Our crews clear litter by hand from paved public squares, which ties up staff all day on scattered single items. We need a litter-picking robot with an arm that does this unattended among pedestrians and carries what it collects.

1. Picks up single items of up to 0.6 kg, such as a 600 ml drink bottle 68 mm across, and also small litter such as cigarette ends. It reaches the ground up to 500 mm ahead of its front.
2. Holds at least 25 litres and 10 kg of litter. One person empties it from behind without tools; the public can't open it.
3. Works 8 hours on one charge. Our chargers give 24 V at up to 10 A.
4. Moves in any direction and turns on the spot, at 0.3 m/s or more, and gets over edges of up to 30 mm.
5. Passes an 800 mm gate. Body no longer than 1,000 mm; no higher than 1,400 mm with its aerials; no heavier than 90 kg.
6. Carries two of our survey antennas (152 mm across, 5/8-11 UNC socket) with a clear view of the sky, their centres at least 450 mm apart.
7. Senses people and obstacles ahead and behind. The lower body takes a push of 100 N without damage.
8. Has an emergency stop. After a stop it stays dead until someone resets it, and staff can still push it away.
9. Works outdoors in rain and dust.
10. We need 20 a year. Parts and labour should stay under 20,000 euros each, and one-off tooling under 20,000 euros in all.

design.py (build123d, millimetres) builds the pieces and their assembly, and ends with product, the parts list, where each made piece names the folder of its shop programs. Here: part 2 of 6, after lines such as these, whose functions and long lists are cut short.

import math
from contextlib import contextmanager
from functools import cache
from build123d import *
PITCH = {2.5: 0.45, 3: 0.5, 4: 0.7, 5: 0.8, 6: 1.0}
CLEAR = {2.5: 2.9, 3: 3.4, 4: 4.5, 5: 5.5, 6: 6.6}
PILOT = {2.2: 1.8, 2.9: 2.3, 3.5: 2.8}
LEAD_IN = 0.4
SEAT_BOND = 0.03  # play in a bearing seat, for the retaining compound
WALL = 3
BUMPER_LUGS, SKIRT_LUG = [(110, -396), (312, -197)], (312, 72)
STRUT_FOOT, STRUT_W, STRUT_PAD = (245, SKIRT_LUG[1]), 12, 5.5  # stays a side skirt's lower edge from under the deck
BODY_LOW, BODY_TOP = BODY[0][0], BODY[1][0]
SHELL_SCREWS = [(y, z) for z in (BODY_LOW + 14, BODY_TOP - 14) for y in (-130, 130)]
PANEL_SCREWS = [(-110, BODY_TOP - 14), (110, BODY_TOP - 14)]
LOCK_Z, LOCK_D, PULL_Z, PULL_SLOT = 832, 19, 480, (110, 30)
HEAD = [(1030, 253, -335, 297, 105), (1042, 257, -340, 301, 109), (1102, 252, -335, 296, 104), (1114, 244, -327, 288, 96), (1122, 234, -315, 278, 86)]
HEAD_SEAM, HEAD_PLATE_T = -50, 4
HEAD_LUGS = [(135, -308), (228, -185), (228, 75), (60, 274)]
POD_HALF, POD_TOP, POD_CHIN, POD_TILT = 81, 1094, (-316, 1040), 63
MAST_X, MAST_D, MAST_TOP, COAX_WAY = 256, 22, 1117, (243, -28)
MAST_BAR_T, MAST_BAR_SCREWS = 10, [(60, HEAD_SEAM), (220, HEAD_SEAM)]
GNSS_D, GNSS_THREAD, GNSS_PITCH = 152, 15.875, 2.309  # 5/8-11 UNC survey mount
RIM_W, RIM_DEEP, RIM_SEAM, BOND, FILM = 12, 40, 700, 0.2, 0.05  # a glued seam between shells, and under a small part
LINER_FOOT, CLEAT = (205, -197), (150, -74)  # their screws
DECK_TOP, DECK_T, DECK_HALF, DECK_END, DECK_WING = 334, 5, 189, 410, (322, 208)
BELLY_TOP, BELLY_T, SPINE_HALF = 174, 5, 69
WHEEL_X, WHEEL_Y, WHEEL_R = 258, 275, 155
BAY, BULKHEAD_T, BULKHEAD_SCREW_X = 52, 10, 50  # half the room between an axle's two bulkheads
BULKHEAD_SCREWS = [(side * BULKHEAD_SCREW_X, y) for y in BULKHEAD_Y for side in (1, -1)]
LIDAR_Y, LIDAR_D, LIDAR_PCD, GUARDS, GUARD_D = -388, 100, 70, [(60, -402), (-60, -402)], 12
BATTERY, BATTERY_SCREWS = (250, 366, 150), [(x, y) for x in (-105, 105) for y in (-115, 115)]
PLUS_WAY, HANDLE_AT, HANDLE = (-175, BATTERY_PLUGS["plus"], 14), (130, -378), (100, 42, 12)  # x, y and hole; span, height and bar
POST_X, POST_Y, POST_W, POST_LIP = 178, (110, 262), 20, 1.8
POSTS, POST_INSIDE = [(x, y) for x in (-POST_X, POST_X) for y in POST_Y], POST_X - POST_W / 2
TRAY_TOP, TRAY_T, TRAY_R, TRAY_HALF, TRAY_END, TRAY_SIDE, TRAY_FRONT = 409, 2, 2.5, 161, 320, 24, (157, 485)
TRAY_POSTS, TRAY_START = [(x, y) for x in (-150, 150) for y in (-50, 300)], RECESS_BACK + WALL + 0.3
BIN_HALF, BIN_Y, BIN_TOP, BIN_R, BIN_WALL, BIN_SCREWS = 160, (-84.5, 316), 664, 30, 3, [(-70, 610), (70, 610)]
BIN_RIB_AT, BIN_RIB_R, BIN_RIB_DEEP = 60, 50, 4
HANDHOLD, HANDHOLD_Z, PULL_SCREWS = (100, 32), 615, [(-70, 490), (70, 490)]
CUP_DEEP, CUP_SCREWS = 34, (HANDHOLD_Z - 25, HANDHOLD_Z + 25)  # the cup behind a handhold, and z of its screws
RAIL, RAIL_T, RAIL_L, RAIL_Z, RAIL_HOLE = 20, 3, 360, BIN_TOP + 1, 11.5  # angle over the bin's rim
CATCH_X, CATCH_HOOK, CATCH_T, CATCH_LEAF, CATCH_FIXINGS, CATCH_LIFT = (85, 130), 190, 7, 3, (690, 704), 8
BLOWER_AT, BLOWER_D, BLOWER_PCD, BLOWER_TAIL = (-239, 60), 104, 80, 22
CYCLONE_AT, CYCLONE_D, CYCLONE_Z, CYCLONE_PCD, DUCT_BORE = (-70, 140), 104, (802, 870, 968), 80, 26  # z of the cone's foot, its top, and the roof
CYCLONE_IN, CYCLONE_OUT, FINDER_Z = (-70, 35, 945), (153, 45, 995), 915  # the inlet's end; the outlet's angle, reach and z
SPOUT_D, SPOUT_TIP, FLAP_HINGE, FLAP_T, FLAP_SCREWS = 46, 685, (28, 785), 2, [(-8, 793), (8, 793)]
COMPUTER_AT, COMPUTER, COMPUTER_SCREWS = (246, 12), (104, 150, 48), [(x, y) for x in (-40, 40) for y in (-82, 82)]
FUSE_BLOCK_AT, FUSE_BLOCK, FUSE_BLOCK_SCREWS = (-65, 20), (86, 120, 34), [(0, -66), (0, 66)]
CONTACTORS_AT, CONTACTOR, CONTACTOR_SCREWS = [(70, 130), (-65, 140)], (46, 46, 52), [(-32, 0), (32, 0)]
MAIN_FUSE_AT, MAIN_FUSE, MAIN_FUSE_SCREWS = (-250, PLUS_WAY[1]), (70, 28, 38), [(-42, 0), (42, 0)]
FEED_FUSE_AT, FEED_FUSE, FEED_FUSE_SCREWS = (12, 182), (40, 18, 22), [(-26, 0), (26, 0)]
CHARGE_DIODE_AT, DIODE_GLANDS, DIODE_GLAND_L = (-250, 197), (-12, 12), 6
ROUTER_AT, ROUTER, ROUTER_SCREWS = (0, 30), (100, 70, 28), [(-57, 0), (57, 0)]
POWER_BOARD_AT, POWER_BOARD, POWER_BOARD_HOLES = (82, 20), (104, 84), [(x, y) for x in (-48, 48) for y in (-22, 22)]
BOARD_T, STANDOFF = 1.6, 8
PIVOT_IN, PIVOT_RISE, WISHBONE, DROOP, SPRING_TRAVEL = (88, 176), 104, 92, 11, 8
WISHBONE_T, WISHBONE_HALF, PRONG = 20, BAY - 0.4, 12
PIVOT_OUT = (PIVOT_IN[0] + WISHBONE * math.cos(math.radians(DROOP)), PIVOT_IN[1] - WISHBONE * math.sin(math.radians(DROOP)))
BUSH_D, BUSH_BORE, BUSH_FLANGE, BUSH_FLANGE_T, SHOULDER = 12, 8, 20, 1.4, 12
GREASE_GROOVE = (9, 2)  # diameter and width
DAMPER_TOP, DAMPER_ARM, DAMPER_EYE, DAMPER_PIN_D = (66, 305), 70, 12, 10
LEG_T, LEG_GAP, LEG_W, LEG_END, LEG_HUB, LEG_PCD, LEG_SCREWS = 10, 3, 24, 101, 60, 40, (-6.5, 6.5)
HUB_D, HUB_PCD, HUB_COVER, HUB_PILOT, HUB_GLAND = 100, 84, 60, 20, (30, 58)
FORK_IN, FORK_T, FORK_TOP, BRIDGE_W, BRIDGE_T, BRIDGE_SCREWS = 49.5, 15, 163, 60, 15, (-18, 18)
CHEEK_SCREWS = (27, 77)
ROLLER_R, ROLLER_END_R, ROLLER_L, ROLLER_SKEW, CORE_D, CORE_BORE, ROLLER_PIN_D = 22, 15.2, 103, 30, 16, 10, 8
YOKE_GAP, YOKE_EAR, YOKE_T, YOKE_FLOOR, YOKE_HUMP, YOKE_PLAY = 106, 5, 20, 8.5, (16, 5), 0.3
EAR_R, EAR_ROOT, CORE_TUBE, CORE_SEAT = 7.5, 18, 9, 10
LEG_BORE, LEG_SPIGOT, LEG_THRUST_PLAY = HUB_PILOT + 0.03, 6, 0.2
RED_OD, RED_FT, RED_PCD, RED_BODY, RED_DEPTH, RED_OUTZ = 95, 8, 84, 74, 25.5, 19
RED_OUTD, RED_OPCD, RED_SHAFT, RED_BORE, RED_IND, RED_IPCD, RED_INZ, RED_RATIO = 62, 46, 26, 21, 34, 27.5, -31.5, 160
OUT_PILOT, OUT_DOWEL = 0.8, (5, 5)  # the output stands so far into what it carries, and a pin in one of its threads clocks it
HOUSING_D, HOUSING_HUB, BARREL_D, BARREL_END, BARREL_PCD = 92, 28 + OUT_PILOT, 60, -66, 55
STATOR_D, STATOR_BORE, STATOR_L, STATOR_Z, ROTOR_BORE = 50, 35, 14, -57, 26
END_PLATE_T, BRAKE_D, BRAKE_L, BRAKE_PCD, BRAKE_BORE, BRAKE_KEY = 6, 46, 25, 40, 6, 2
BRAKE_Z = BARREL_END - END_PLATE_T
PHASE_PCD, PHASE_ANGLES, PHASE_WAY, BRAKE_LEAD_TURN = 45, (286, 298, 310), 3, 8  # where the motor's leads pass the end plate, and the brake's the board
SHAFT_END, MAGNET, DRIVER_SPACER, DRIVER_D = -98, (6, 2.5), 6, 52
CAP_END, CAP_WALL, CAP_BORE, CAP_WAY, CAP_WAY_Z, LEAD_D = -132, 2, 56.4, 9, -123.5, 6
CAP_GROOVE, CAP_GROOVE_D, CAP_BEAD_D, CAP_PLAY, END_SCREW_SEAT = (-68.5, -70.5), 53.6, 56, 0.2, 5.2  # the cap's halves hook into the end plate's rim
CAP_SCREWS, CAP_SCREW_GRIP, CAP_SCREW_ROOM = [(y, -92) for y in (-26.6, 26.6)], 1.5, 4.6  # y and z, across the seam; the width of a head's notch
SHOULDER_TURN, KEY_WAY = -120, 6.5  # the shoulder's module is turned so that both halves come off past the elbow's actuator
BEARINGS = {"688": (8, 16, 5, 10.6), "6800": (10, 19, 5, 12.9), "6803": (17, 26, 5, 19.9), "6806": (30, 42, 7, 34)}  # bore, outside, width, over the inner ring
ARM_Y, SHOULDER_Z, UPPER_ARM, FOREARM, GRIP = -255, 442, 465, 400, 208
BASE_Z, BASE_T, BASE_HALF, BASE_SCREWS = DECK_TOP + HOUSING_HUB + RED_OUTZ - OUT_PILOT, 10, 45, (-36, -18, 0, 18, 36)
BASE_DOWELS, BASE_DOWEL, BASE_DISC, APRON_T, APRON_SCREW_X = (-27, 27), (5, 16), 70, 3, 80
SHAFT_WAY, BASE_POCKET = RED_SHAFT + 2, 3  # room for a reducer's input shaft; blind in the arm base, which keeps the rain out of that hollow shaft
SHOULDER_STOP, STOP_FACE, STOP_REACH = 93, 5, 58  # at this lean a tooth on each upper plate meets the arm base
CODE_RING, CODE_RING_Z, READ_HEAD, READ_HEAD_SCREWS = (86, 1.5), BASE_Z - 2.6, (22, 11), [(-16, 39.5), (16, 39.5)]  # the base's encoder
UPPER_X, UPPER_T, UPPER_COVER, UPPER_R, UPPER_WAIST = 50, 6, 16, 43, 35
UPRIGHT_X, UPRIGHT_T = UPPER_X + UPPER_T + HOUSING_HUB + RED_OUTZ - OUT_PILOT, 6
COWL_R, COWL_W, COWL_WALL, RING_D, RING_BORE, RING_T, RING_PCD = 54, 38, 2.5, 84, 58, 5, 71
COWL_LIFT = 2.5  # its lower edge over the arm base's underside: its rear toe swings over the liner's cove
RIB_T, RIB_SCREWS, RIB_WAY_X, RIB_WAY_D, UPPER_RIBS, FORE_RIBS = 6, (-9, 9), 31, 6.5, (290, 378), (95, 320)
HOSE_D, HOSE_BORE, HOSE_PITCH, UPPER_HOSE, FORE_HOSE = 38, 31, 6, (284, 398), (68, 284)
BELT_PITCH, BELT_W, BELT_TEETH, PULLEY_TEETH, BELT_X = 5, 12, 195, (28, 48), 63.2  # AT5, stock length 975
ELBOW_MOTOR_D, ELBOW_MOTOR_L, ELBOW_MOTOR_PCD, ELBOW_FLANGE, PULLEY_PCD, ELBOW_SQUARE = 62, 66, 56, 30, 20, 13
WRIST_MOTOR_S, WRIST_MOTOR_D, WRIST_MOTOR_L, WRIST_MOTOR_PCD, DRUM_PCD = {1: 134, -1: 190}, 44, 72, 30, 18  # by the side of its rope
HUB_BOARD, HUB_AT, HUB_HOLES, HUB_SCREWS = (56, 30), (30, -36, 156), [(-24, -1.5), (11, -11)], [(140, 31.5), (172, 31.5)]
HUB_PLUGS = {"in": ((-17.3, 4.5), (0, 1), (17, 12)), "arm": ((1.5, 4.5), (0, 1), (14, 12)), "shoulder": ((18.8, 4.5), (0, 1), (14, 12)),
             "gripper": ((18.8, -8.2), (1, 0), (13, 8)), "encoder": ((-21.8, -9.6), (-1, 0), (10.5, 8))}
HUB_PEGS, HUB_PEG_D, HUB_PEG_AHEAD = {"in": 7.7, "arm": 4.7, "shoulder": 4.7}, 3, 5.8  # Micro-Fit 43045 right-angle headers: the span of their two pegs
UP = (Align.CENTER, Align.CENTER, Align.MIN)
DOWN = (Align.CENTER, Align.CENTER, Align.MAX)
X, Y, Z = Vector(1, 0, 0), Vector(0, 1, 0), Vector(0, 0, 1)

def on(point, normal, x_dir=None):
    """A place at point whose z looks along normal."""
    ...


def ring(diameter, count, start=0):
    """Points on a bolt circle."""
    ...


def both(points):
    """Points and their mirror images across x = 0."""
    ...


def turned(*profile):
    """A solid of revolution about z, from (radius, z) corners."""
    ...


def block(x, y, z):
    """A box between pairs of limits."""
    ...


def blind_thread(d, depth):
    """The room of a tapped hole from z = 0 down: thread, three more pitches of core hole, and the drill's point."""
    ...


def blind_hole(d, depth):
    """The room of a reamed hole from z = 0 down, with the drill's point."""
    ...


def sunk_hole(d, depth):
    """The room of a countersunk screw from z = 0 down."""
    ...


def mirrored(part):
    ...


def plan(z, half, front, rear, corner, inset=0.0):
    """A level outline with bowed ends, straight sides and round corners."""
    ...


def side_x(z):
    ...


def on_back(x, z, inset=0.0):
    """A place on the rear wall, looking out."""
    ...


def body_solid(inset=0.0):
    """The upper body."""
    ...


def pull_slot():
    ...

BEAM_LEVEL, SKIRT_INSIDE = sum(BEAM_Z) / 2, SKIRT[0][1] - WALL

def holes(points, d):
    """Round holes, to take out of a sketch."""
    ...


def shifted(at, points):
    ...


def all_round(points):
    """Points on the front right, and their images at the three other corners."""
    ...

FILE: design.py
DECK_UNITS = [("Computer", COMPUTER_AT, COMPUTER_SCREWS), ("Fuse block", FUSE_BLOCK_AT, FUSE_BLOCK_SCREWS), *[("Contactor", at, CONTACTOR_SCREWS) for at in CONTACTORS_AT],
              ("Main fuse", MAIN_FUSE_AT, MAIN_FUSE_SCREWS), ("Feed fuse", FEED_FUSE_AT, FEED_FUSE_SCREWS), ("Charge diode", CHARGE_DIODE_AT, FEED_FUSE_SCREWS)]
HANDLE_ENDS = both([(HANDLE[0] / 2, 0)])
HANDLE_SCREWS, CYCLONE_SCREWS = all_round(shifted(HANDLE_AT, HANDLE_ENDS)), ring(CYCLONE_PCD, 3, 90)


def make_deck():
    with BuildPart() as deck:
        with BuildSketch() as plate:
            Rectangle(2 * DECK_HALF, 2 * DECK_END)
            Rectangle(2 * DECK_WING[0], 2 * DECK_WING[1])
            fillet(plate.vertices(), 8)
            for at, size in [((0, -135), (120, 90)), ((0, 275), (220, 80)), ((0, 372), (120, 44)), *[((x, -135), (190, 100)) for x in (-190, 190)], *[((x, -290), (80, 140)) for x in (-125, 125)], ((-255, 150), (80, 70)), ((255, 155), (80, 60))]:
                with Locations(at):
                    RectangleRounded(*size, 15, mode=Mode.SUBTRACT)
            for points, d in [([(0, ARM_Y)], BARREL_D + 0.3), (shifted((0, ARM_Y), ring(RED_PCD, 6, 30)), CLEAR[4]), (BULKHEAD_SCREWS + GUARDS + TRAY_POSTS + shifted(BLOWER_AT, ring(BLOWER_PCD, 3)), CLEAR[5]),
                              (POSTS + HANDLE_SCREWS, CLEAR[6]), (all_round([*BUMPER_LUGS, SKIRT_LUG]) + both([LINER_FOOT]), CLEAR[4]), ([PLUS_WAY[:2]], PLUS_WAY[2]),
                              (shifted(POWER_BOARD_AT, POWER_BOARD_HOLES), 3), (all_round([STRUT_FOOT]), 4), *[(shifted(at, points), 4) for _, at, points in DECK_UNITS]]:
                add(holes(points, d), mode=Mode.SUBTRACT)
        extrude(amount=DECK_T)
    return deck.part


def make_belly():
    with BuildPart() as belly:
        with BuildSketch() as plate:
            with Locations((0, -36)):
                Rectangle(2 * SPINE_HALF, 760)
            Rectangle(BATTERY[0] + 6, 260)
            fillet(plate.vertices(), 8)
            for y, size in ((58, (170, 90)), (165, (90, 70))):
                with Locations((0, -y), (0, y)):
                    RectangleRounded(*size, 20, mode=Mode.SUBTRACT)
            add(holes(BULKHEAD_SCREWS + GUARDS, CLEAR[5]), mode=Mode.SUBTRACT)
            add(holes(shifted((0, LIDAR_Y), ring(LIDAR_PCD, 3, 90)), CLEAR[4]), mode=Mode.SUBTRACT)
            add(holes(BATTERY_SCREWS, CLEAR[6]), mode=Mode.SUBTRACT)
        extrude(amount=BELLY_T)
    return belly.part


INNER_PIVOTS = [PIVOT_IN, (PIVOT_IN[0], PIVOT_IN[1] + PIVOT_RISE)]


def make_bulkhead():
    """Drawn with y as the height above the ground."""
    (x, low), (_, high), top, ear = *INNER_PIVOTS, DECK_TOP - DECK_T, 13
    side = [(SPINE_HALF + 1, BELLY_TOP), (x - 8, low - ear), (x + ear, low - ear), (x + ear, low + ear), (SPINE_HALF, low + 28), (SPINE_HALF, high - 28), (x + ear, high - ear), (x + ear, high + ear), (80, top), (36, top), (30, top - 8)]
    with BuildPart() as bulkhead:
        with BuildSketch() as plate:
            Polygon(*side, *[(-u, v) for u, v in reversed(side)], align=None)
            fillet([v for v in plate.vertices() if abs(v.X) > x], 11)
            with Locations((0, 250)):
                RectangleRounded(84, 100, 15, mode=Mode.SUBTRACT)
            add(holes(both(INNER_PIVOTS), BUSH_D), mode=Mode.SUBTRACT)
            add(holes(both([DAMPER_TOP]), CLEAR[5]), mode=Mode.SUBTRACT)
        extrude(amount=BULKHEAD_T)
        with Locations(*[on((u, v, BULKHEAD_T / 2), way) for u in (-BULKHEAD_SCREW_X, BULKHEAD_SCREW_X) for v, way in ((top, Y), (BELLY_TOP, -Y))]):
            add(blind_thread(5, 13), mode=Mode.SUBTRACT)
    return bulkhead.part


def rod(d, length, thread):
    """A round spacer, tapped at both ends."""
    r, c = d / 2, LEAD_IN
    with BuildPart() as spacer:
        add(turned((0, 0), (r - c, 0), (r, c), (r, length - c), (r - c, length), (0, length)))
        with Locations(on((0, 0, length), Z), on((0, 0, 0), -Z)):
            add(blind_thread(thread, 2.5 * thread + 1), mode=Mode.SUBTRACT)
    return spacer.part


def make_guard_post():
    with BuildPart() as post:
        add(rod(GUARD_D, DECK_TOP - DECK_T - BELLY_TOP, 5))
        with Locations(on((0, 0, BEAM_LEVEL - BELLY_TOP), X)):  # tapped across for the bumper's saddle
            Cylinder(2, 2 * GUARD_D, mode=Mode.SUBTRACT)
    return post.part


def make_tray_post():
    return rod(12, TRAY_TOP - TRAY_T - DECK_TOP, 5)


def post_section():
    """20 x 20 slotted profile, slot 6."""
    half = POST_W / 2
    with BuildSketch() as section:
        Rectangle(POST_W, POST_W)
        with PolarLocations(0, 4):
            Polygon((half, -3), (half, 3), (half - POST_LIP, 3), (half - POST_LIP, 5.5), (half - 3.2, 5.5), (4.4, 3), (4.4, -3), (half - 3.2, -5.5), (half - POST_LIP, -5.5), (half - POST_LIP, -3), align=None, mode=Mode.SUBTRACT)
        Circle((6 - PITCH[6]) / 2, mode=Mode.SUBTRACT)
    return section.sketch


def make_post():
    with BuildPart() as post:
        extrude(post_section(), amount=BODY_TOP - DECK_TOP)
        with Locations((0, 0, 0), (0, 0, BODY_TOP - DECK_TOP)):
            Cylinder(3, 2 * 16, mode=Mode.SUBTRACT)
    return post.part


MASTS = both([(MAST_X, HEAD_SEAM)])


def make_head_plate():
    with BuildPart() as head:
        with BuildSketch():
            add(plan(0, *HEAD[0][1:], WALL + 0.8))
            add(holes(MASTS, MAST_D))
            with Locations((0, -333.5)):
                Rectangle(2 * POD_HALF + 1, 100, mode=Mode.SUBTRACT)
            with Locations(*both([(side_x(BODY_TOP), y) for y, _ in SHELL_SCREWS[2:]])):
                RectangleRounded(34, 22, 2, mode=Mode.SUBTRACT)
            with Locations(*[(x, HEAD[0][3] - 4) for x, _ in PANEL_SCREWS]):
                RectangleRounded(24, 36, 2, mode=Mode.SUBTRACT)
            with Locations((70, 165)):
                RectangleRounded(150, 150, 20, mode=Mode.SUBTRACT)
            with Locations(*both([(145, 5)])):
                RectangleRounded(120, 120, 20, mode=Mode.SUBTRACT)
            for points, d in [(POSTS, CLEAR[6]), (both(HEAD_LUGS + [CLEAT]) + shifted(CYCLONE_AT, CYCLONE_SCREWS), CLEAR[4]), (shifted(ROUTER_AT, ROUTER_SCREWS) + both(MAST_BAR_SCREWS), 4)]:
                add(holes(points, d), mode=Mode.SUBTRACT)
        extrude(amount=HEAD_PLATE_T)
    return head.part


def make_mast_bar():
    """Lies across the head plate and carries both masts; the plate's ears only close the bays under it."""
    with BuildPart() as bar:
        with BuildSketch():
            with Locations((0, HEAD_SEAM)):
                SlotCenterToCenter(2 * MAST_X, MAST_D)
            add(holes(both(MAST_BAR_SCREWS), CLEAR[4]), mode=Mode.SUBTRACT)
        extrude(amount=MAST_BAR_T)
        with Locations(*[on((x, y, 0), -Z) for x, y in MASTS]):
            add(sunk_hole(6, MAST_BAR_T), mode=Mode.SUBTRACT)
    return bar.part


def make_mast():
    r, top, stud, c = MAST_D / 2, MAST_TOP - BODY_TOP - HEAD_PLATE_T - MAST_BAR_T, GNSS_THREAD / 2, LEAD_IN
    with BuildPart() as mast:
        add(turned((0, 0), (r - c, 0), (r, c), (r, top - c), (r - c, top), (6.2, top), (6.2, top + 4), (stud, top + 4), (stud, top + 14.3), (stud - 1.7, top + 16), (0, top + 16)))
        with Locations(on((0, 0, 0), -Z)):
            add(blind_thread(6, 17), mode=Mode.SUBTRACT)
    return mast.part


def make_tray():
    """Carries and guides the bin, and is the roof of the electrics; it unscrews to reach the fuses. The floor's underside is z = 0."""
    outer, front, rise = TRAY_HALF + TRAY_T, TRAY_START, TRAY_FRONT[1] - TRAY_TOP + TRAY_T
    with BuildPart() as tray:
        with BuildSketch(Plane.XZ.offset(-TRAY_END)) as channel:
            Polygon((-outer, 0), (outer, 0), (outer, TRAY_SIDE), (TRAY_HALF, TRAY_SIDE), (TRAY_HALF, TRAY_T), (-TRAY_HALF, TRAY_T), (-TRAY_HALF, TRAY_SIDE), (-outer, TRAY_SIDE), align=None)
            outside, inside = channel.vertices().group_by(Axis.Y)[:2]
            fillet(inside, TRAY_R)
            fillet(channel.vertices().group_by(Axis.Y)[0], TRAY_R + TRAY_T)
        extrude(amount=TRAY_END - front - 12)
        with BuildSketch(Plane.YZ) as flange:
            Polygon((front + 12, 0), (front + 12, TRAY_T), (front + TRAY_T, TRAY_T), (front + TRAY_T, rise), (front, rise), (front, 0), align=None)
            fillet(flange.vertices().sort_by_distance((front + TRAY_T, TRAY_T, 0))[0], TRAY_R)
            fillet(flange.vertices().sort_by_distance((front, 0, 0))[0], TRAY_R + TRAY_T)
        extrude(amount=TRAY_FRONT[0], both=True)
        extrude(holes(TRAY_POSTS, CLEAR[5]), amount=TRAY_T, mode=Mode.SUBTRACT)
    return tray.part


def bin_solid(inset=0.0):
    """The bin as it leaves the mould, closed above the line where it is cut open."""
    with BuildPart() as tub:
        add(block((inset - BIN_HALF, BIN_HALF - inset), (BIN_Y[0] + inset, BIN_Y[1] - inset), (TRAY_TOP + inset, BIN_TOP + BIN_R + 5 - inset)))
        fillet(tub.edges(), BIN_R - inset)
        middle, sunk = sum(BIN_Y) / 2, BIN_RIB_R - BIN_RIB_DEEP
        floor = [on((x, middle, TRAY_TOP - sunk), Y) for x in (-BIN_RIB_AT, BIN_RIB_AT)]
        with Locations(*floor, *[(x, middle + y, BIN_TOP) for x, y in all_round([(BIN_HALF + sunk, BIN_RIB_AT)])], *[(0, y, BIN_TOP) for y in (BIN_Y[0] - sunk, BIN_Y[1] + sunk)]):
            Cylinder(BIN_RIB_R + inset, 600, mode=Mode.SUBTRACT)  # beads that keep the flats from warping
    return tub.part


def handhold():
    with BuildSketch() as slot:
        with Locations((sum(BIN_Y) / 2, HANDHOLD_Z)):
            SlotOverall(*HANDHOLD)
    return slot.sketch


def make_bin():
    with BuildPart() as tub:
        add(bin_solid())
        add(bin_solid(BIN_WALL), mode=Mode.SUBTRACT)
        split(bisect_by=Plane.XY.offset(BIN_TOP), keep=Keep.BOTTOM)
        extrude(Plane.YZ * handhold(), amount=BIN_HALF + 1, both=True, mode=Mode.SUBTRACT)
        with Locations(*[on((0, sum(BIN_Y) / 2, z), X) for z in CUP_SCREWS]):
            Cylinder(CLEAR[4] / 2, 2 * BIN_HALF + 2, mode=Mode.SUBTRACT)
        with Locations(*[on((x, BIN_Y[1], z), Y) for x, z in BIN_SCREWS + PULL_SCREWS]):
            Cylinder(CLEAR[4] / 2, 20, mode=Mode.SUBTRACT)
    return tub.part


def make_handhold_cup():
    """Screwed inside the bin's wall, it closes a handhold to small litter; turned round, it fits the other side."""
    (length, height), middle, back = HANDHOLD, sum(BIN_Y) / 2, BIN_HALF - CUP_DEEP
    with BuildPart() as cup:
        with BuildSketch(Plane.YZ.offset(back)):
            with Locations((middle, HANDHOLD_Z)):
                SlotOverall(length + 1 + 2 * WALL, height + 1 + 2 * WALL)
        extrude(amount=CUP_DEEP)
        add(block((BIN_HALF - 18, BIN_HALF), (middle - 6, middle + 6), (CUP_SCREWS[0] - 6, CUP_SCREWS[1] + 6)))
        add(bin_solid(BIN_WALL + FILM), mode=Mode.INTERSECT)
        with BuildSketch(Plane.YZ.offset(back + WALL)):
            with Locations((middle, HANDHOLD_Z)):
                SlotOverall(length + 1, height + 1)
        extrude(amount=CUP_DEEP, mode=Mode.SUBTRACT)
        with Locations(*[on((BIN_HALF, middle, z), X) for z in CUP_SCREWS]):
            Cylinder(PILOT[3.5] / 2, 15, align=DOWN, mode=Mode.SUBTRACT)
    return cup.part


def make_bin_rail():
    """Lies over the bin's rim, so that the bin can't tip when it is drawn out; drilled alike for either side."""
    with BuildPart() as rail:
        with BuildSketch():
            Polygon((0, 0), (RAIL, 0), (RAIL, RAIL_T), (RAIL_T, RAIL_T), (RAIL_T, RAIL), (0, RAIL), align=None)
        extrude(amount=RAIL_L / 2, both=True)
        with Locations(*[on((0, RAIL_HOLE, k * (POST_Y[1] - POST_Y[0])), X) for k in (-1, 0, 1)]):
            Cylinder(CLEAR[4] / 2, 4 * RAIL_T, mode=Mode.SUBTRACT)
    return rail.part


CATCH_ROOT = POST_Y[0] + POST_W / 2


def make_bin_catch():
    """A sprung hook that stops the bin's front wall two thirds out. A finger lifts it to take the bin away; going in, the wall lifts it by its ramp."""
    span, top, end, arm = (CATCH_ROOT - POST_W, CATCH_ROOT), RAIL_Z + CATCH_LEAF, CATCH_HOOK + 26, RAIL_Z + RAIL_T + 2
    with BuildPart() as catch:
        with BuildSketch(Plane.YZ.offset(CATCH_X[0])) as hook:
            Polygon((span[0], RAIL_Z), (CATCH_HOOK, RAIL_Z), (CATCH_HOOK, BIN_TOP - 8), (CATCH_HOOK + 3, BIN_TOP - 8), (end - 3, RAIL_Z), (end, RAIL_Z), (end, top + 20), (end + 12, top + 20), (end + 12, top + 23),
                    (end - 3, top + 23), (end - 3, top), (CATCH_ROOT, top), (CATCH_ROOT, arm + 12), (span[0], arm + 12), align=None)
            fillet(hook.vertices().sort_by_distance((CATCH_ROOT, top, 0))[0], 3)
        extrude(amount=CATCH_X[1] - CATCH_X[0], dir=X)
        add(block((CATCH_X[0], POST_INSIDE), span, (arm, arm + 12)))
        add(block((POST_INSIDE - CATCH_T, POST_INSIDE), span, (arm, CATCH_FIXINGS[1] + 8)))
        with Locations(*[on((POST_INSIDE, POST_Y[0], z), X) for z in CATCH_FIXINGS]):
            Cylinder(CLEAR[4] / 2, 4 * CATCH_T, mode=Mode.SUBTRACT)
    return catch.part


def make_door_pull():
    """A cup behind the door's slot, screwed to the door and to the bin near its floor, where a pull can't cock it."""
    half, low, bar = PULL_SLOT[0] / 2, PULL_Z - PULL_SLOT[1] / 2, PULL_SCREWS[1]
    with BuildPart() as room:
        add(block((-half - 1, half + 1), (BIN_Y[1] + 3, 400), (low - 1, low + 54)))
        add(body_solid(2 * WALL + 1), mode=Mode.INTERSECT)
    with BuildPart() as cup:
        add(block((-half - 4, half + 4), (BIN_Y[1], 400), (low - 4, low + 57)))
        add(block((-bar[0] - 6, bar[0] + 6), (BIN_Y[1], 400), (bar[1] - 6, bar[1] + 6)))
        add(body_solid(WALL + 0.05), mode=Mode.INTERSECT)
        add(room.part, mode=Mode.SUBTRACT)
        extrude(on_back(0, PULL_Z) * pull_slot(), amount=3 * WALL, both=True, mode=Mode.SUBTRACT)
        with Locations(*[place for x, z in PULL_SCREWS for place in (on((x, BIN_Y[1], z), Y), on_back(x, z))]):
            Cylinder(PILOT[3.5] / 2, 28, mode=Mode.SUBTRACT)
    return cup.part


INLET = on(CYCLONE_IN, -X, Y)
OUTLET = Rot(0, 0, CYCLONE_OUT[0]) * on((CYCLONE_OUT[1], 0, CYCLONE_OUT[2]), X, Y)
FLAP_SWING = math.degrees(math.atan2(FLAP_HINGE[0] + SPOUT_D / 2, FLAP_HINGE[1] - SPOUT_TIP))


def make_cyclone():
    """Hangs over the bin, between hose and blower: the air whirls and leaves by the middle, and the litter slides down into the spout."""
    (foot, waist, roof), r, spout, duct, elbow = CYCLONE_Z, CYCLONE_D / 2, SPOUT_D / 2, HOSE_BORE / 2, CYCLONE_OUT[2]
    with BuildPart() as cyclone:
        add(turned((0, SPOUT_TIP), (spout, SPOUT_TIP), (spout, foot), (r, waist), (r, roof), (0, roof)))
        add(block((-16, 16), (0, FLAP_HINGE[0]), (FLAP_HINGE[1] - 20, foot)))
        with Locations(INLET):
            add(spigot(DUCT_BORE, -CYCLONE_IN[0]))
            Cylinder(DUCT_BORE / 2, -CYCLONE_IN[0], align=DOWN, mode=Mode.SUBTRACT)
        add(turned((0, SPOUT_TIP), (spout - WALL, SPOUT_TIP), (spout - WALL, foot + 0.6), (r - WALL, waist + 0.6), (r - WALL, roof - WALL), (duct, roof - WALL), (duct, FINDER_Z), (0, FINDER_Z)), mode=Mode.SUBTRACT)
        with Locations((0, 0, roof)):
            Cylinder(duct + 2, elbow + duct + 2 - roof, align=UP)
        with Locations(OUTLET):
            add(spigot(DUCT_BORE, CYCLONE_OUT[1]))
            Cylinder(DUCT_BORE / 2, CYCLONE_OUT[1], align=DOWN, mode=Mode.SUBTRACT)
        add(turned((0, FINDER_Z), (DUCT_BORE / 2 + 0.5, FINDER_Z), (DUCT_BORE / 2 + 0.5, elbow + duct - 1), (0, elbow + duct - 1)), mode=Mode.SUBTRACT)
        with Locations(*[(x, y, BODY_TOP) for x, y in CYCLONE_SCREWS]):
            Cylinder(6, BODY_TOP - roof, align=DOWN)
            Cylinder(PILOT[3.5] / 2, 12, align=DOWN, mode=Mode.SUBTRACT)
        with Locations(Pos(0, *FLAP_HINGE) * Rot(-FLAP_SWING, 0, 0)):  # the flap's seat
            Box(2 * SPOUT_D, 2 * SPOUT_D, 140, align=(Align.CENTER, Align.MIN, Align.MAX), mode=Mode.SUBTRACT)
        with Locations(*[on((x, FLAP_HINGE[0], z), Y) for x, z in FLAP_SCREWS]):
            Cylinder(PILOT[2.9] / 2, 8.2, align=DOWN, mode=Mode.SUBTRACT)
    return cyclone.part


def flap_outline():
    (_, hinge_z), half = FLAP_HINGE, SPOUT_D / 2 + 3
    tip = hinge_z - (hinge_z - SPOUT_TIP) / math.cos(math.radians(FLAP_SWING)) - 2
    side = [(half, tip), (half, hinge_z - 16), (16, hinge_z - 4), (16, CYCLONE_Z[0] - 2)]
    with BuildSketch() as outline:
        Polygon(*side, *[(-x, z) for x, z in reversed(side)], align=None)
        fillet(outline.vertices().group_by(Axis.Y)[0], 12)
        add(holes(FLAP_SCREWS, CLEAR[3]), mode=Mode.SUBTRACT)
    return outline.sketch


FLAP_FACE = on((CYCLONE_AT[0], CYCLONE_AT[1] + FLAP_HINGE[0] + FLAP_T, 0), -Y, X)


def make_dump_flap():
    """Suction draws it shut on the spout; when the blower stops it hangs open, and the litter drops into the bin."""
    with BuildPart() as flap:
        with BuildSketch(Plane(FLAP_FACE)):
            add(flap_outline())
        extrude(amount=FLAP_T)
    return flap.part


def make_door_bracket():
    z = BIN_SCREWS[0][1]
    with BuildPart() as bracket:
        add(block((-90, 90), (BIN_Y[1], 400), (z - 40, z + 40)))
        add(body_solid(WALL + 0.05), mode=Mode.INTERSECT)
        with BuildSketch(Plane.XZ.offset(-BIN_Y[1])):
            with GridLocations(60, 38, 2, 2):
                with Locations((0, z)):
                    RectangleRounded(54, 32, 4)
        extrude(amount=-20, mode=Mode.SUBTRACT)
        with Locations(*[on((x, BIN_Y[1], z), Y) for x, z in BIN_SCREWS]):
            Cylinder(PILOT[3.5] / 2, 28, mode=Mode.SUBTRACT)
    return bracket.part


LOCK, LOCK_L, LOCK_PLAY = on_back(0, LOCK_Z), 17, 1.5


def make_keeper():
    """Bonded inside the rear panel; the lock's tongue turns up behind it."""
    with BuildPart() as keeper:
        with Locations(LOCK * Pos(0, 42, -WALL - 0.15)):
            Box(36, 22, LOCK_L - WALL - 0.15 - LOCK_PLAY, align=DOWN)
        chamfer(keeper.edges().sort_by_distance((LOCK * Pos(0, 31, LOCK_PLAY - LOCK_L)).position)[0], 2)
    return keeper.part


def make_lock_tongue():
    with BuildPart() as tongue:
        with BuildSketch():
            with Locations((0, 17)):
                SlotOverall(52, 18, rotation=90)
            Rectangle(8.2, 8.2, mode=Mode.SUBTRACT)
        extrude(amount=2)
    return tongue.part


# ======== Suspension and wheels ========

def damper_ends(swing=0.0):
    """The damper's upper and lower eye with the wishbone swung down by swing."""
    a = math.radians(DROOP + swing)
    return Vector(DAMPER_TOP[0], 0, DAMPER_TOP[1]), Vector(PIVOT_IN[0] + DAMPER_ARM * math.cos(a), 0, PIVOT_IN[1] - DAMPER_ARM * math.sin(a))


def damper_length(swing=0.0):
    top, foot = damper_ends(swing)
    return (foot - top).length


def make_wishbone():
    """From the inner pivot along x. Turned end for end it is the upper one, and the damper passes between its prongs."""
    with BuildPart() as arm:
        with BuildSketch(Plane.XY.offset(-WISHBONE_T / 2)) as plate:
            with Locations((WISHBONE / 2, 0)):
                Rectangle(WISHBONE + 18, 2 * WISHBONE_HALF)
            for x in (-44, 80):
                with Locations((x, 0)):
                    RectangleRounded(100, 2 * (WISHBONE_HALF - PRONG), 2 if x < 0 else 10, mode=Mode.SUBTRACT)
        extrude(amount=WISHBONE_T)
        for x, d in ((0, 6), (WISHBONE, 6), (DAMPER_ARM, CLEAR[5])):
            with Locations(on((x, 0, 0), Y)):
                Cylinder(d / 2, 2 * BAY, mode=Mode.SUBTRACT)
    return arm.part


def make_pivot_bush():
    """Its flange lies on z = 0; its far end takes the wishbone's side thrust. The groove is packed with waterproof grease."""
    bore, seat, end = BUSH_BORE / 2 + 0.03, BUSH_D / 2 + 0.015, -BULKHEAD_T - 0.2
    with BuildPart() as bush:
        add(turned((bore, end), (seat - LEAD_IN, end), (seat, end + LEAD_IN), (seat, 0), (BUSH_FLANGE / 2, 0), (BUSH_FLANGE / 2, BUSH_FLANGE_T), (bore, BUSH_FLANGE_T)))
        with Locations((0, 0, -BULKHEAD_T / 2)):
            Cylinder(GREASE_GROOVE[0] / 2, GREASE_GROOVE[1], mode=Mode.SUBTRACT)
    return bush.part


def damper_pin(half):
    """Lies between two walls; the eye sits between its collar and an E-clip."""
    r, eye, c = DAMPER_PIN_D / 2 - 0.025, DAMPER_EYE / 2 + 0.1, LEAD_IN
    with BuildPart() as pin:
        add(turned((0, -half), (7 - c, -half), (7, c - half), (7, -eye), (r, -eye), (r, eye), (4, eye), (4, eye + 1.1), (r, eye + 1.1), (r, half - c), (r - c, half), (0, half)))
        with Locations(on((0, 0, half), Z), on((0, 0, -half), -Z)):
            add(blind_thread(5, 13), mode=Mode.SUBTRACT)
    return pin.part


def make_upper_damper_pin():
    return damper_pin(BAY)


def make_lower_damper_pin():
    return damper_pin(WISHBONE_HALF - PRONG)


def fork_leg_edge():
    """Heights of the cheeks' screws above the hub."""
    return [PIVOT_OUT[1] + v - WHEEL_R for v in CHEEK_SCREWS]


def make_fork_leg():
    """About the hub, y up; the actuator lies on z = 0."""
    with BuildPart() as leg:
        with BuildSketch() as plate:
            Polygon((-BAY, 0), (BAY, 0), (BAY, 124), (BRIDGE_W / 2, FORK_TOP), (-BRIDGE_W / 2, FORK_TOP), (-BAY, 124), align=None)
            Circle(BAY)
            Circle(HUB_COVER / 2 + 0.25, mode=Mode.SUBTRACT)
            with Locations((0, 94)):
                RectangleRounded(64, 84, 20, mode=Mode.SUBTRACT)
        extrude(amount=FORK_T)
        with Locations(*[(x, y, FORK_T) for x, y in ring(HUB_PCD, 4, 0)]):
            add(sunk_hole(5, FORK_T), mode=Mode.SUBTRACT)
        with Locations(*[on((x, FORK_TOP, FORK_T / 2), Y) for x in BRIDGE_SCREWS]):
            add(blind_thread(6, 17), mode=Mode.SUBTRACT)
        with Locations(*[on((side * BAY, y, FORK_T / 2), X * side) for y in fork_leg_edge() for side in (1, -1)]):
            add(blind_thread(5, 12), mode=Mode.SUBTRACT)
    return leg.part


BRIDGE_HOLES = both([(FORK_IN + FORK_T / 2, y) for y in BRIDGE_SCREWS])


def make_fork_bridge():
    with BuildPart() as bridge:
        with BuildSketch():
            RectangleRounded(2 * (FORK_IN + FORK_T), BRIDGE_W, 3)
            add(holes(BRIDGE_HOLES, CLEAR[6]), mode=Mode.SUBTRACT)
        extrude(amount=BRIDGE_T)
    return bridge.part


CHEEK_X = WHEEL_X - FORK_IN - FORK_T / 2 - PIVOT_OUT[0]  # from the outer pivots to the middle of the fork's inner leg


def make_cheek():
    """Carries the two outer pivots; the lower one is its origin."""
    back, ear = CHEEK_X + FORK_T / 2, 12
    with BuildPart() as cheek:
        with BuildSketch() as plate:
            Polygon((0, -ear), (back, -ear), (back, PIVOT_RISE + ear), (0, PIVOT_RISE + ear), (0, PIVOT_RISE - ear), (back - FORK_T, PIVOT_RISE - 20), (back - FORK_T, 20), (0, ear), align=None)
            add(holes([(0, 0), (0, PIVOT_RISE)], 2 * ear))
            add(holes([(0, 0), (0, PIVOT_RISE)], BUSH_D), mode=Mode.SUBTRACT)
            add(holes([(CHEEK_X, y) for y in CHEEK_SCREWS], CLEAR[5]), mode=Mode.SUBTRACT)
        extrude(amount=BULKHEAD_T)
    return cheek.part


def make_wheel_leg():
    with BuildPart() as leg:
        with BuildSketch() as plate:
            Rectangle(2 * LEG_END, LEG_W)
            Circle(LEG_HUB / 2)
            fillet([v for v in plate.vertices() if abs(v.X) < LEG_HUB and abs(abs(v.Y) - LEG_W / 2) < 0.1], 25)
            Circle(LEG_BORE / 2, mode=Mode.SUBTRACT)
        extrude(amount=LEG_T)
        with Locations(*[(x, y, LEG_T) for x, y in ring(LEG_PCD, 4, 45)]):
            add(sunk_hole(5, LEG_T), mode=Mode.SUBTRACT)
        with Locations(*[on((side * LEG_END, y, LEG_T / 2), X * side) for y in LEG_SCREWS for side in (1, -1)]):
            add(blind_thread(4, 12), mode=Mode.SUBTRACT)
    return leg.part


def make_leg_bearing():
    """Pressed into the inner leg, whose face is z = 0; the outer leg runs on its spigot and leans on its flange, which closes the fork."""
    seat, journal, flange, face, c = LEG_BORE / 2 + 0.045, HUB_PILOT / 2 - 0.05, LEG_HUB / 2 - 1, LEG_GAP - LEG_THRUST_PLAY, 0.8
    end = LEG_GAP + LEG_SPIGOT
    return turned((0, -LEG_SPIGOT), (seat - c, -LEG_SPIGOT), (seat, c - LEG_SPIGOT), (seat, 0), (flange, 0), (flange, face), (journal, face), (journal, end - c), (journal - c, end), (0, end))


def barrel(grow=0.0, half=ROLLER_L / 2, bore=0.0):
    """The roller's barrel about z; seen along the wheel's axis, its flank lies on the wheel's circle."""
    with BuildPart() as solid:
        with BuildSketch(Plane.XZ):
            with BuildLine():
                flank = ThreePointArc((ROLLER_END_R + grow, -half), (ROLLER_R + grow, 0), (ROLLER_END_R + grow, half))
                Polyline(flank @ 1, (bore / 2, half), (bore / 2, -half), flank @ 0)
            make_face()
        revolve(axis=Axis.Z)
    return solid.part


def make_roller_tread():
    return barrel(bore=CORE_D)

def make_roller_core():
    """A tube with a bored seat for a bush in each end."""
    half, seat, c = ROLLER_L / 2, CORE_BORE / 2, 0.3
    end = [(CORE_D / 2, half), (seat + c, half), (seat, half - c), (seat, half - CORE_SEAT), (CORE_TUBE / 2, half - CORE_SEAT)]
    return turned(*end, *[(r, -z) for r, z in reversed(end)])


def make_roller_pin():
    return rod(ROLLER_PIN_D - 0.05, YOKE_GAP, 4)


def roller_axis(hand):
    """In a yoke, whose origin is the end of the leg, with z pointing away from the hub and x along the wheel's axis."""
    return Pos(0, 0, WHEEL_R - ROLLER_R - LEG_END) * Rot(0, 0, hand * ROLLER_SKEW) * Rot(-90, 0, 0)


def yoke_place(hand):
    """A yoke's plate on the end of its leg: x along the roller, y away from the hub."""
    return Rot(0, 0, hand * ROLLER_SKEW) * on((-YOKE_T / 2, 0, 0), X, Y)


YOKE_AXIS, YOKE_TIP = WHEEL_R - ROLLER_R - LEG_END, YOKE_GAP / 2 + YOKE_EAR


def yoke_outline():
    (hump, deep), half, top = YOKE_HUMP, YOKE_GAP / 2, YOKE_AXIS + EAR_R + 0.5
    side = [(hump, -deep), (hump, 0.5), (YOKE_TIP, 7), (YOKE_TIP, top), (half, top), (half, 14.5), (14, YOKE_FLOOR)]
    with BuildSketch() as plate:
        Polygon(*side, *[(-x, y) for x, y in reversed(side)], align=None)
        for x, y, r in both([(*side[2], 8), (*side[5], 1.5)]):
            fillet(plate.vertices().sort_by_distance((x, y, 0))[0], r)
    return plate.sketch


def ear_corners():
    """An ear seen along the roller, from the pin: the root of its flank, and where the flank runs into the round tip."""
    root = (EAR_ROOT - YOKE_AXIS, YOKE_T / 2)
    turn = math.atan2(root[1], root[0]) - math.acos(EAR_R / math.hypot(*root))
    return root, (EAR_R * math.cos(turn), EAR_R * math.sin(turn))


def make_yoke_right():
    """The ears are round about the pin, so that they stay inside the roller's end as the leg rocks over it."""
    (hump, deep), (root, tip) = YOKE_HUMP, ear_corners()
    with BuildPart() as yoke:
        extrude(yoke_outline(), amount=YOKE_T)
        with BuildSketch(Plane.YZ.shift_origin((0, YOKE_AXIS, YOKE_T / 2))):
            with Locations((root[0], 0)):
                Rectangle(2 * YOKE_T, 2 * YOKE_T, align=(Align.MIN, Align.CENTER))
            Polygon((root[0], -root[1]), (tip[0], -tip[1]), tip, root, align=None, mode=Mode.SUBTRACT)
            Circle(EAR_R, mode=Mode.SUBTRACT)
        extrude(amount=YOKE_TIP + 1, both=True, mode=Mode.SUBTRACT)
        with Locations(*[on((way * YOKE_TIP, YOKE_AXIS, YOKE_T / 2), X * way) for way in (1, -1)]):
            add(sunk_hole(4, YOKE_EAR + 1), mode=Mode.SUBTRACT)
        with Locations(yoke_place(1).inverse()):
            Box(LEG_T + YOKE_PLAY, 4 * hump, deep, align=DOWN, mode=Mode.SUBTRACT)
            with Locations(*[(0, y, YOKE_FLOOR) for y in LEG_SCREWS]):
                add(sunk_hole(4, YOKE_FLOOR), mode=Mode.SUBTRACT)
    return yoke.part


def make_yoke_left():
    return mirrored(make_yoke_right())



END_SCREWS = ring(BARREL_PCD, 3, 30)


def make_joint_housing():
    hub, barrel_r, seat, stator, c = HOUSING_D / 2, BARREL_D / 2, RED_BODY / 2, STATOR_D / 2 + 0.025, LEAD_IN
    floor, shoulder = -RED_DEPTH - 0.3, STATOR_Z + STATOR_L
    with BuildPart() as housing:
        add(turned((seat + c, 0), (hub - c, 0), (hub, -c), (hub, c - HOUSING_HUB), (hub - c, -HOUSING_HUB), (barrel_r, -HOUSING_HUB), (barrel_r, BARREL_END + c), (barrel_r - c, BARREL_END),
                   (stator + c, BARREL_END), (stator, BARREL_END + c), (stator, shoulder), (stator - 1, shoulder), (stator - 1, floor), (seat, floor), (seat, -c)))
        for points, z, way, d, depth in [(ring(RED_PCD, 6), 0, Z, 3, 10), (ring(RED_PCD, 6, 30), -HOUSING_HUB, -Z, 4, 12), (END_SCREWS, BARREL_END, -Z, 2.5, 8)]:
            with Locations(*[on((x, y, z), way) for x, y in points]):
                add(blind_thread(d, depth), mode=Mode.SUBTRACT)
    return housing.part


ROTOR_SEAT, BRAKE_KEYWAY = STATOR_Z + STATOR_L + 3.5, (BRAKE_Z - 7.5, BRAKE_Z - 0.5)


def make_rotor_shaft():
    pilot, flange, journal, nose, c = RED_BORE / 2 - 0.015, RED_INZ - 4, BEARINGS["688"][0] / 2, BRAKE_BORE / 2 - 0.01, 0.3
    with BuildPart() as shaft:
        add(turned((0, RED_INZ + 2.5), (pilot - c, RED_INZ + 2.5), (pilot, RED_INZ + 2.5 - c), (pilot, RED_INZ), (RED_IND / 2, RED_INZ), (RED_IND / 2, flange), (7.5, flange), (7.5, ROTOR_SEAT), (5, ROTOR_SEAT),
                   (5, BARREL_END + 2), (journal, BARREL_END + 2), (journal, BARREL_END - 3.2), (nose, BARREL_END - 4.2), (nose, SHAFT_END + c), (nose - c, SHAFT_END), (0, SHAFT_END)))
        with Locations(*[(x, y, RED_INZ) for x, y in ring(RED_IPCD, 3)]):
            Cylinder(CLEAR[3] / 2, 10, mode=Mode.SUBTRACT)
        with BuildSketch(Plane.XZ.offset(1.2 - BRAKE_BORE / 2)):
            with Locations((0, sum(BRAKE_KEYWAY) / 2)):
                SlotOverall(BRAKE_KEYWAY[1] - BRAKE_KEYWAY[0], BRAKE_KEY, rotation=90)
        extrude(amount=-3, mode=Mode.SUBTRACT)
    return shaft.part


def make_rotor_sleeve():
    """Bonded on the shaft once the flange's screws are tight; the magnet ring is bonded on it."""
    seat, end, c = ROTOR_BORE / 2 - 0.015, STATOR_Z - 2, LEAD_IN
    return turned((5.015 + c, ROTOR_SEAT), (14.5, ROTOR_SEAT), (14.5, ROTOR_SEAT - 1.5), (seat, ROTOR_SEAT - 1.5), (seat, end + c), (seat - c, end), (5.015, end), (5.015, ROTOR_SEAT - c))


def make_end_plate():
    """Carries the rotor's rear bearing; the brake's disc rubs on its back. It has screws of its own, and a groove for the cap."""
    _, outside, width, _ = BEARINGS["688"]
    spigot, seat, top, c = STATOR_D / 2, (outside + SEAT_BOND) / 2, BARREL_END + 2, LEAD_IN
    (flange, bead), neck = CAP_GROOVE, CAP_GROOVE_D / 2
    with BuildPart() as plate:
        add(turned((6.5, BRAKE_Z), (CAP_BEAD_D / 2, BRAKE_Z), (CAP_BEAD_D / 2, bead), (neck, bead), (neck, flange), (BARREL_D / 2, flange), (BARREL_D / 2, BARREL_END),
                   (spigot, BARREL_END), (spigot, top - c), (spigot - c, top), (seat + c, top), (seat, top - c), (seat, top - width), (6.5, top - width)))
        for points, d in [(END_SCREWS, CLEAR[2.5]), (ring(BRAKE_PCD, 3, 90), 3), ([ring(PHASE_PCD, 1, a)[0] for a in PHASE_ANGLES], PHASE_WAY)]:
            with Locations(*[(x, y, BARREL_END) for x, y in points]):
                Cylinder(d / 2, 20, mode=Mode.SUBTRACT)
        with Locations(*[(x, y, flange) for x, y in END_SCREWS]):
            Cylinder(END_SCREW_SEAT / 2, END_PLATE_T, align=DOWN, mode=Mode.SUBTRACT)
    return plate.part


def make_magnet_sleeve():
    """Bonded over the shaft's end, it centres the encoder's magnet."""
    return sleeve(MAGNET[0] + 0.03, 8, SHAFT_END - MAGNET[1], SHAFT_END + 4)


CAP_GROMMET = on((0, BARREL_D / 2 - 2 * CAP_WALL, CAP_WAY_Z), Y)


@cache
def cap_shell():
    """Two halves close round brake and board from the sides, when the board is plugged up; the bus lead's grommet lies in their seam."""
    outer, inner, floor, baffle = BARREL_D / 2, CAP_BORE / 2, CAP_END + CAP_WALL, BRAKE_D / 2 + 1.5
    mouth, hook, lip, back = CAP_GROOVE[0] - CAP_PLAY / 2, CAP_GROOVE[1] + CAP_PLAY / 2, CAP_GROOVE_D / 2, BRAKE_Z - CAP_PLAY
    with BuildPart() as cap:
        add(turned((0, CAP_END), (outer - 1, CAP_END), (outer, CAP_END + 1), (outer, mouth), (lip, mouth), (lip, hook), (inner, hook),
                   (inner, back), (baffle, back), (baffle, back - 1.5), (inner, back - 1.5), (inner, floor), (0, floor)))
        with Locations((0, 0, back - 2)):  # the motor's leads pass the baffle
            Cylinder(inner, 2.1, PHASE_ANGLES[-1] - PHASE_ANGLES[0] + 12, rotation=(0, 0, PHASE_ANGLES[0] - 6), align=None, mode=Mode.SUBTRACT)
        with BuildPart():
            for y, z in CAP_SCREWS:
                add(block((-17, 5.8), (math.copysign(BRAKE_D / 2 + 0.3, y), math.copysign(outer, y)), (z - 4, z + 4)))
            add(block((-11, 11), (outer - 2 * CAP_WALL, outer), (floor, CAP_WAY_Z + 8)))
            Cylinder(inner + 1, -CAP_END, align=DOWN, mode=Mode.INTERSECT)
        for x, y in END_SCREWS:  # notches over the end plate's screws keep the cap from turning
            with Locations((x, y, back)):
                Box(2 * END_SCREW_SEAT, END_SCREW_SEAT + 0.4, END_PLATE_T, align=UP, mode=Mode.SUBTRACT)
        with Locations(CAP_GROMMET):
            Cylinder(CAP_WAY / 2, 12, mode=Mode.SUBTRACT)
            with Locations((0, 0, CAP_WALL)):
                Cylinder(CAP_WAY / 2 + 1.8, 4, align=UP, mode=Mode.SUBTRACT)
    return cap.part


CAP_SCREW_SEATS = [on((-CAP_SCREW_GRIP, y, z), -X) for y, z in CAP_SCREWS]


def make_motor_cap():
    with BuildPart() as cap:
        add(cap_shell())
        split(bisect_by=Plane.YZ, keep=Keep.TOP)
        with Locations(*CAP_SCREW_SEATS):
            Cylinder(PILOT[2.2] / 2, 7.4, align=DOWN, mode=Mode.SUBTRACT)
    return cap.part


def make_cap_lid():
    with BuildPart() as lid:
        add(cap_shell())
        split(bisect_by=Plane.YZ, keep=Keep.BOTTOM)
        with Locations(*CAP_SCREW_SEATS):
            Cylinder(1.2, 2 * CAP_SCREW_GRIP, mode=Mode.SUBTRACT)
        with BuildSketch(Plane.YZ.offset(-CAP_SCREW_GRIP)):  # the heads lie in notches that are open to the outside
            with Locations(*[(y + math.copysign(CAP_SCREW_ROOM / 2, y), z) for y, z in CAP_SCREWS]):
                SlotCenterToCenter(CAP_SCREW_ROOM, CAP_SCREW_ROOM)
        extrude(amount=-BARREL_D / 2, mode=Mode.SUBTRACT)
    return lid.part


# Keyed plugs, all on the side away from the motor
DRIVER_PLUGS, PHASE_PITCH = {"bus": (0, 6), "brake": (-21.8, -3.2), "phases": (0, -19.5)}, 3.96
DRIVER_HOLES = ring(BRAKE_PCD, 3, 90)


def make_driver_board():
    """It sits on the brake's three screws, and so is centred by the end plate that holds the rotor's bearing."""
    with BuildPart() as board:
        with BuildSketch():
            Circle(DRIVER_D / 2)
            add(holes(DRIVER_HOLES, 3.1), mode=Mode.SUBTRACT)
        extrude(amount=BOARD_T)
    return board.part


def flat_board(size, screws, d):
    with BuildPart() as board:
        with BuildSketch():
            Rectangle(*size)
            add(holes(screws, d), mode=Mode.SUBTRACT)
        extrude(amount=BOARD_T)
    return board.part


def make_hub_board():
    with BuildPart() as board:
        add(flat_board(HUB_BOARD, HUB_HOLES, 2.4))
        for name, span in HUB_PEGS.items():
            extrude(holes(shifted(HUB_PLUGS[name][0], both([(span / 2, HUB_PEG_AHEAD)])), HUB_PEG_D), amount=BOARD_T, mode=Mode.SUBTRACT)
    return board.part


def make_power_board():
    return flat_board(POWER_BOARD, POWER_BOARD_HOLES, 3.2)


# ======== Arm. Side plates and covers are drawn with x along the link and z outward ========

def bearing_pocket(depth, size="6803"):
    """The room of a bearing let into a plate from z = 0 up, with a lip behind it."""
    _, outside, width, _ = BEARINGS[size]
    r, lip = (outside + SEAT_BOND) / 2, outside / 2 - 1.25
    return turned((0, 0), (r + LEAD_IN, 0), (r, LEAD_IN), (r, width), (lip, width), (lip, depth), (0, depth))


def link_outline(start, start_r, end, end_r):
    """Two circles on the x axis and their common tangents."""
    slant = math.asin((start_r - end_r) / (end - start))
    a, b = [(x + r * math.sin(slant), r * math.cos(slant)) for x, r in ((start, start_r), (end, end_r))]
    with BuildSketch() as outline:
        with BuildLine():
            Line(a, b)
            ThreePointArc(b, (end + end_r, 0), (b[0], -b[1]))
            Line((b[0], -b[1]), (a[0], -a[1]))
            ThreePointArc((a[0], -a[1]), (start - start_r, 0), a)
        make_face()
    return outline.sketch


OUT_DOWEL_AT, *OUT_SCREWS = ring(RED_OPCD, 8)


def output_seat(thickness, way_deep):
    """What a reducer's output takes out of a plate from z = 0 up: pilot recess, way for the input shaft, screw holes and dowel hole. The output's own chamfer leads it in."""
    r, shaft = (RED_OUTD + SEAT_BOND) / 2, SHAFT_WAY / 2
    with BuildPart() as room:
        add(turned((0, 0), (r, 0), (r, OUT_PILOT), (shaft, OUT_PILOT), (shaft, way_deep), (0, way_deep)))
        extrude(holes(OUT_SCREWS, CLEAR[4]), amount=thickness)
        with Locations(OUT_DOWEL_AT):
            Cylinder(OUT_DOWEL[0] / 2 + 0.015, thickness, align=UP)
    return room.part


def arm_base_outline():
    with BuildSketch() as outline:
        Rectangle(2 * UPRIGHT_X, 2 * BASE_HALF)
        with Locations((0, STOP_FACE)):  # room for the upper arm when it leans right down
            RectangleRounded(2 * (UPPER_X + UPPER_T + UPPER_COVER + 3), 2 * BASE_HALF, 8, align=(Align.CENTER, Align.MAX), mode=Mode.SUBTRACT)
        Circle(BASE_DISC / 2)
        with Locations((0, BASE_HALF)):
            RectangleRounded(READ_HEAD[0] + 1, 2 * READ_HEAD[1] + 0.6, 1, mode=Mode.SUBTRACT)
    return outline.sketch


BASE_DOWEL_DEEP = BASE_DOWEL[1] - UPRIGHT_T + 1


def make_arm_base():
    with BuildPart() as base:
        extrude(arm_base_outline(), amount=BASE_T)
        add(output_seat(BASE_T, BASE_POCKET), mode=Mode.SUBTRACT)
        extrude(holes(READ_HEAD_SCREWS, 3), amount=BASE_T, mode=Mode.SUBTRACT)
        with Locations(*[on((side * UPRIGHT_X, y, BASE_T / 2), X * side) for y in BASE_SCREWS for side in (1, -1)]):
            add(blind_thread(5, 12), mode=Mode.SUBTRACT)
        with Locations(*[on((side * UPRIGHT_X, y, BASE_T / 2), X * side) for y in BASE_DOWELS for side in (1, -1)]):
            add(blind_hole(BASE_DOWEL[0], BASE_DOWEL_DEEP), mode=Mode.SUBTRACT)
        with Locations(*[on((side * APRON_SCREW_X, -BASE_HALF, BASE_T / 2), -Y) for side in (1, -1)]):
            add(blind_thread(3, 7), mode=Mode.SUBTRACT)
    return base.part


APRON_HOLES = both([(APRON_SCREW_X, 0)])


def make_apron():
    """The low strip across the front of the arm base, from cowl to cowl."""
    with BuildPart() as strip:
        with BuildSketch():
            RectangleRounded(2 * APRON_SCREW_X + BASE_T, BASE_T, 1)
            add(holes(APRON_HOLES, CLEAR[3]), mode=Mode.SUBTRACT)
        extrude(amount=APRON_T)
    return strip.part


def upright():
    """About the shoulder's axis, x up."""
    foot = BASE_Z - SHOULDER_Z
    with BuildPart() as plate:
        with BuildSketch():
            Circle(BASE_HALF)
            Rectangle(-foot, 2 * BASE_HALF, align=(Align.MAX, Align.CENTER))
            add(holes(ring(RING_PCD, 3), 3), mode=Mode.SUBTRACT)
        extrude(amount=UPRIGHT_T)
        with Locations(*[(foot + BASE_T / 2, y, UPRIGHT_T) for y in BASE_SCREWS]):
            Cylinder(CLEAR[5] / 2, 20, mode=Mode.SUBTRACT)
        with Locations(*[(foot + BASE_T / 2, y, UPRIGHT_T) for y in BASE_DOWELS]):
            Cylinder(BASE_DOWEL[0] / 2 + 0.015, 20, mode=Mode.SUBTRACT)
    return plate.part


def make_drive_upright():
    with BuildPart() as plate:
        add(upright())
        add(output_seat(UPRIGHT_T, UPRIGHT_T), mode=Mode.SUBTRACT)
    return plate.part


ENCODER_SCREWS = [(0, -20), (0, 20)]


def key_ways(turn=0):
    """Holes on the arm's left side, in line with the screws of the shoulder's board and brake."""
    return holes(ring(BRAKE_PCD, 3, 270 + turn), KEY_WAY)


def make_bearing_upright():
    with BuildPart() as plate:
        add(upright())
        add(bearing_pocket(UPRIGHT_T), mode=Mode.SUBTRACT)
        extrude(holes(ENCODER_SCREWS, 3), amount=UPRIGHT_T, mode=Mode.SUBTRACT)
        extrude(key_ways(-SHOULDER_STOP), amount=UPRIGHT_T, mode=Mode.SUBTRACT)  # they line up when the arm rests on its stop
    return plate.part


def cowl_outline(inset):
    foot, r = BASE_Z + COWL_LIFT - SHOULDER_Z - (5 if inset else 0), COWL_R - inset
    with BuildSketch() as outline:
        with BuildLine():
            top = ThreePointArc((0, -r), (r, 0), (0, r))
            toe = JernArc((-42, r), (-1, 0), 20, -50)
            Line(top @ 1, toe @ 0)
            Polyline(toe @ 1, (foot, (toe @ 1).Y), (foot, 0))
            mirror([e for e in edges() if e.center().Y > 1], about=Plane.XZ)
        make_face()
    return outline.sketch


def make_cowl():
    """Covers an upright and what lies inside it; z = 0 is the upright's outer face."""
    with BuildPart() as cowl:
        extrude(Pos(0, 0, COWL_WALL) * cowl_outline(0), amount=COWL_W, dir=-Z)
        fillet([e for e in cowl.edges().group_by(Axis.Z)[-1] if e.center().X > -52], 3)
        extrude(cowl_outline(COWL_WALL), amount=COWL_W, dir=-Z, mode=Mode.SUBTRACT)
        Cylinder(RING_BORE / 2, 20, mode=Mode.SUBTRACT)
        extrude(holes(ring(RING_PCD, 3), CLEAR[3]), amount=COWL_WALL, mode=Mode.SUBTRACT)
        with Locations(*[(BASE_Z + BASE_T / 2 - SHOULDER_Z, y, 0) for y in BASE_SCREWS]):  # room for the upright's screw heads
            Cylinder(5.2, 10, mode=Mode.SUBTRACT)
    return cowl.part


def make_cowl_ring():
    outer, inner = RING_D / 2, RING_BORE / 2
    with BuildPart() as bezel:
        add(turned((inner, 0), (outer, 0), (outer, RING_T - 2), (outer - 2, RING_T), (inner + 1.5, RING_T), (inner, RING_T - 1.5)))
        with Locations(*[(x, y, RING_T) for x, y in ring(RING_PCD, 3)]):
            add(sunk_hole(3, RING_T), mode=Mode.SUBTRACT)
    return bezel.part


SHOULDER_AXLE_SCREWS, SHOULDER_AXLE_END, MAGNET_POCKET = ring(38, 6), UPRIGHT_X - UPPER_X - UPPER_T + 5.5, 1.5


def make_shoulder_axle():
    """From the left plate out to its bearing; the output encoder's magnet is bonded in a pocket in its end."""
    reach, journal, c = UPRIGHT_X - UPPER_X - UPPER_T, BEARINGS["6803"][0] / 2, LEAD_IN
    with BuildPart() as axle:
        add(turned((0, -4), (9.9 - c, -4), (9.9, c - 4), (9.9, 0), (24.5, 0), (24.5, 7), (14, 7), (9.7, 20), (9.7, reach), (journal, reach), (journal, SHOULDER_AXLE_END - c), (journal - c, SHOULDER_AXLE_END), (0, SHOULDER_AXLE_END)))
        with Locations((0, 0, SHOULDER_AXLE_END)):
            Cylinder(MAGNET[0] / 2 + 0.025, MAGNET_POCKET, align=DOWN, mode=Mode.SUBTRACT)
        extrude(holes(SHOULDER_AXLE_SCREWS, 4), amount=7, mode=Mode.SUBTRACT)
        extrude(key_ways(), amount=7, mode=Mode.SUBTRACT)
    return axle.part


def belt_centres():
    """The distance between the elbow's pulleys that the belt's length gives."""
    (r1, r2), span = [n * BELT_PITCH / math.tau for n in PULLEY_TEETH], 400
    for _ in range(8):
        slant = math.asin((r1 - r2) / span)
        span = (BELT_PITCH * BELT_TEETH - r1 * (math.pi + 2 * slant) - r2 * (math.pi - 2 * slant)) / (2 * math.cos(slant))
    return span


ELBOW_MOTOR_S = UPPER_ARM - belt_centres()
ELBOW_MOTOR_SCREWS = shifted((ELBOW_MOTOR_S, 0), ring(ELBOW_MOTOR_PCD, 3))


def rib_holes(ribs):
    return [(s, y) for s in ribs for y in RIB_SCREWS]


def wrist_motor_screws(side):
    return shifted((WRIST_MOTOR_S[side], 0), ring(WRIST_MOTOR_PCD, 3, 60))


def upper_outline(inset=0.0):
    return link_outline(ELBOW_MOTOR_S, UPPER_WAIST - inset, UPPER_ARM, UPPER_R - inset)


def stop_tooth(side):
    """Drawn as it stands against the arm base, in (rearward, up) from the shoulder's axis, and turned back into the plate."""
    lean = math.radians(SHOULDER_STOP)
    corners = [(STOP_FACE, -40), (STOP_FACE, -STOP_REACH), (STOP_FACE - 8, -STOP_REACH), (STOP_FACE - 26, -40)]
    return [(z * math.cos(lean) - y * math.sin(lean), -side * (y * math.cos(lean) + z * math.sin(lean))) for y, z in corners[::side]]
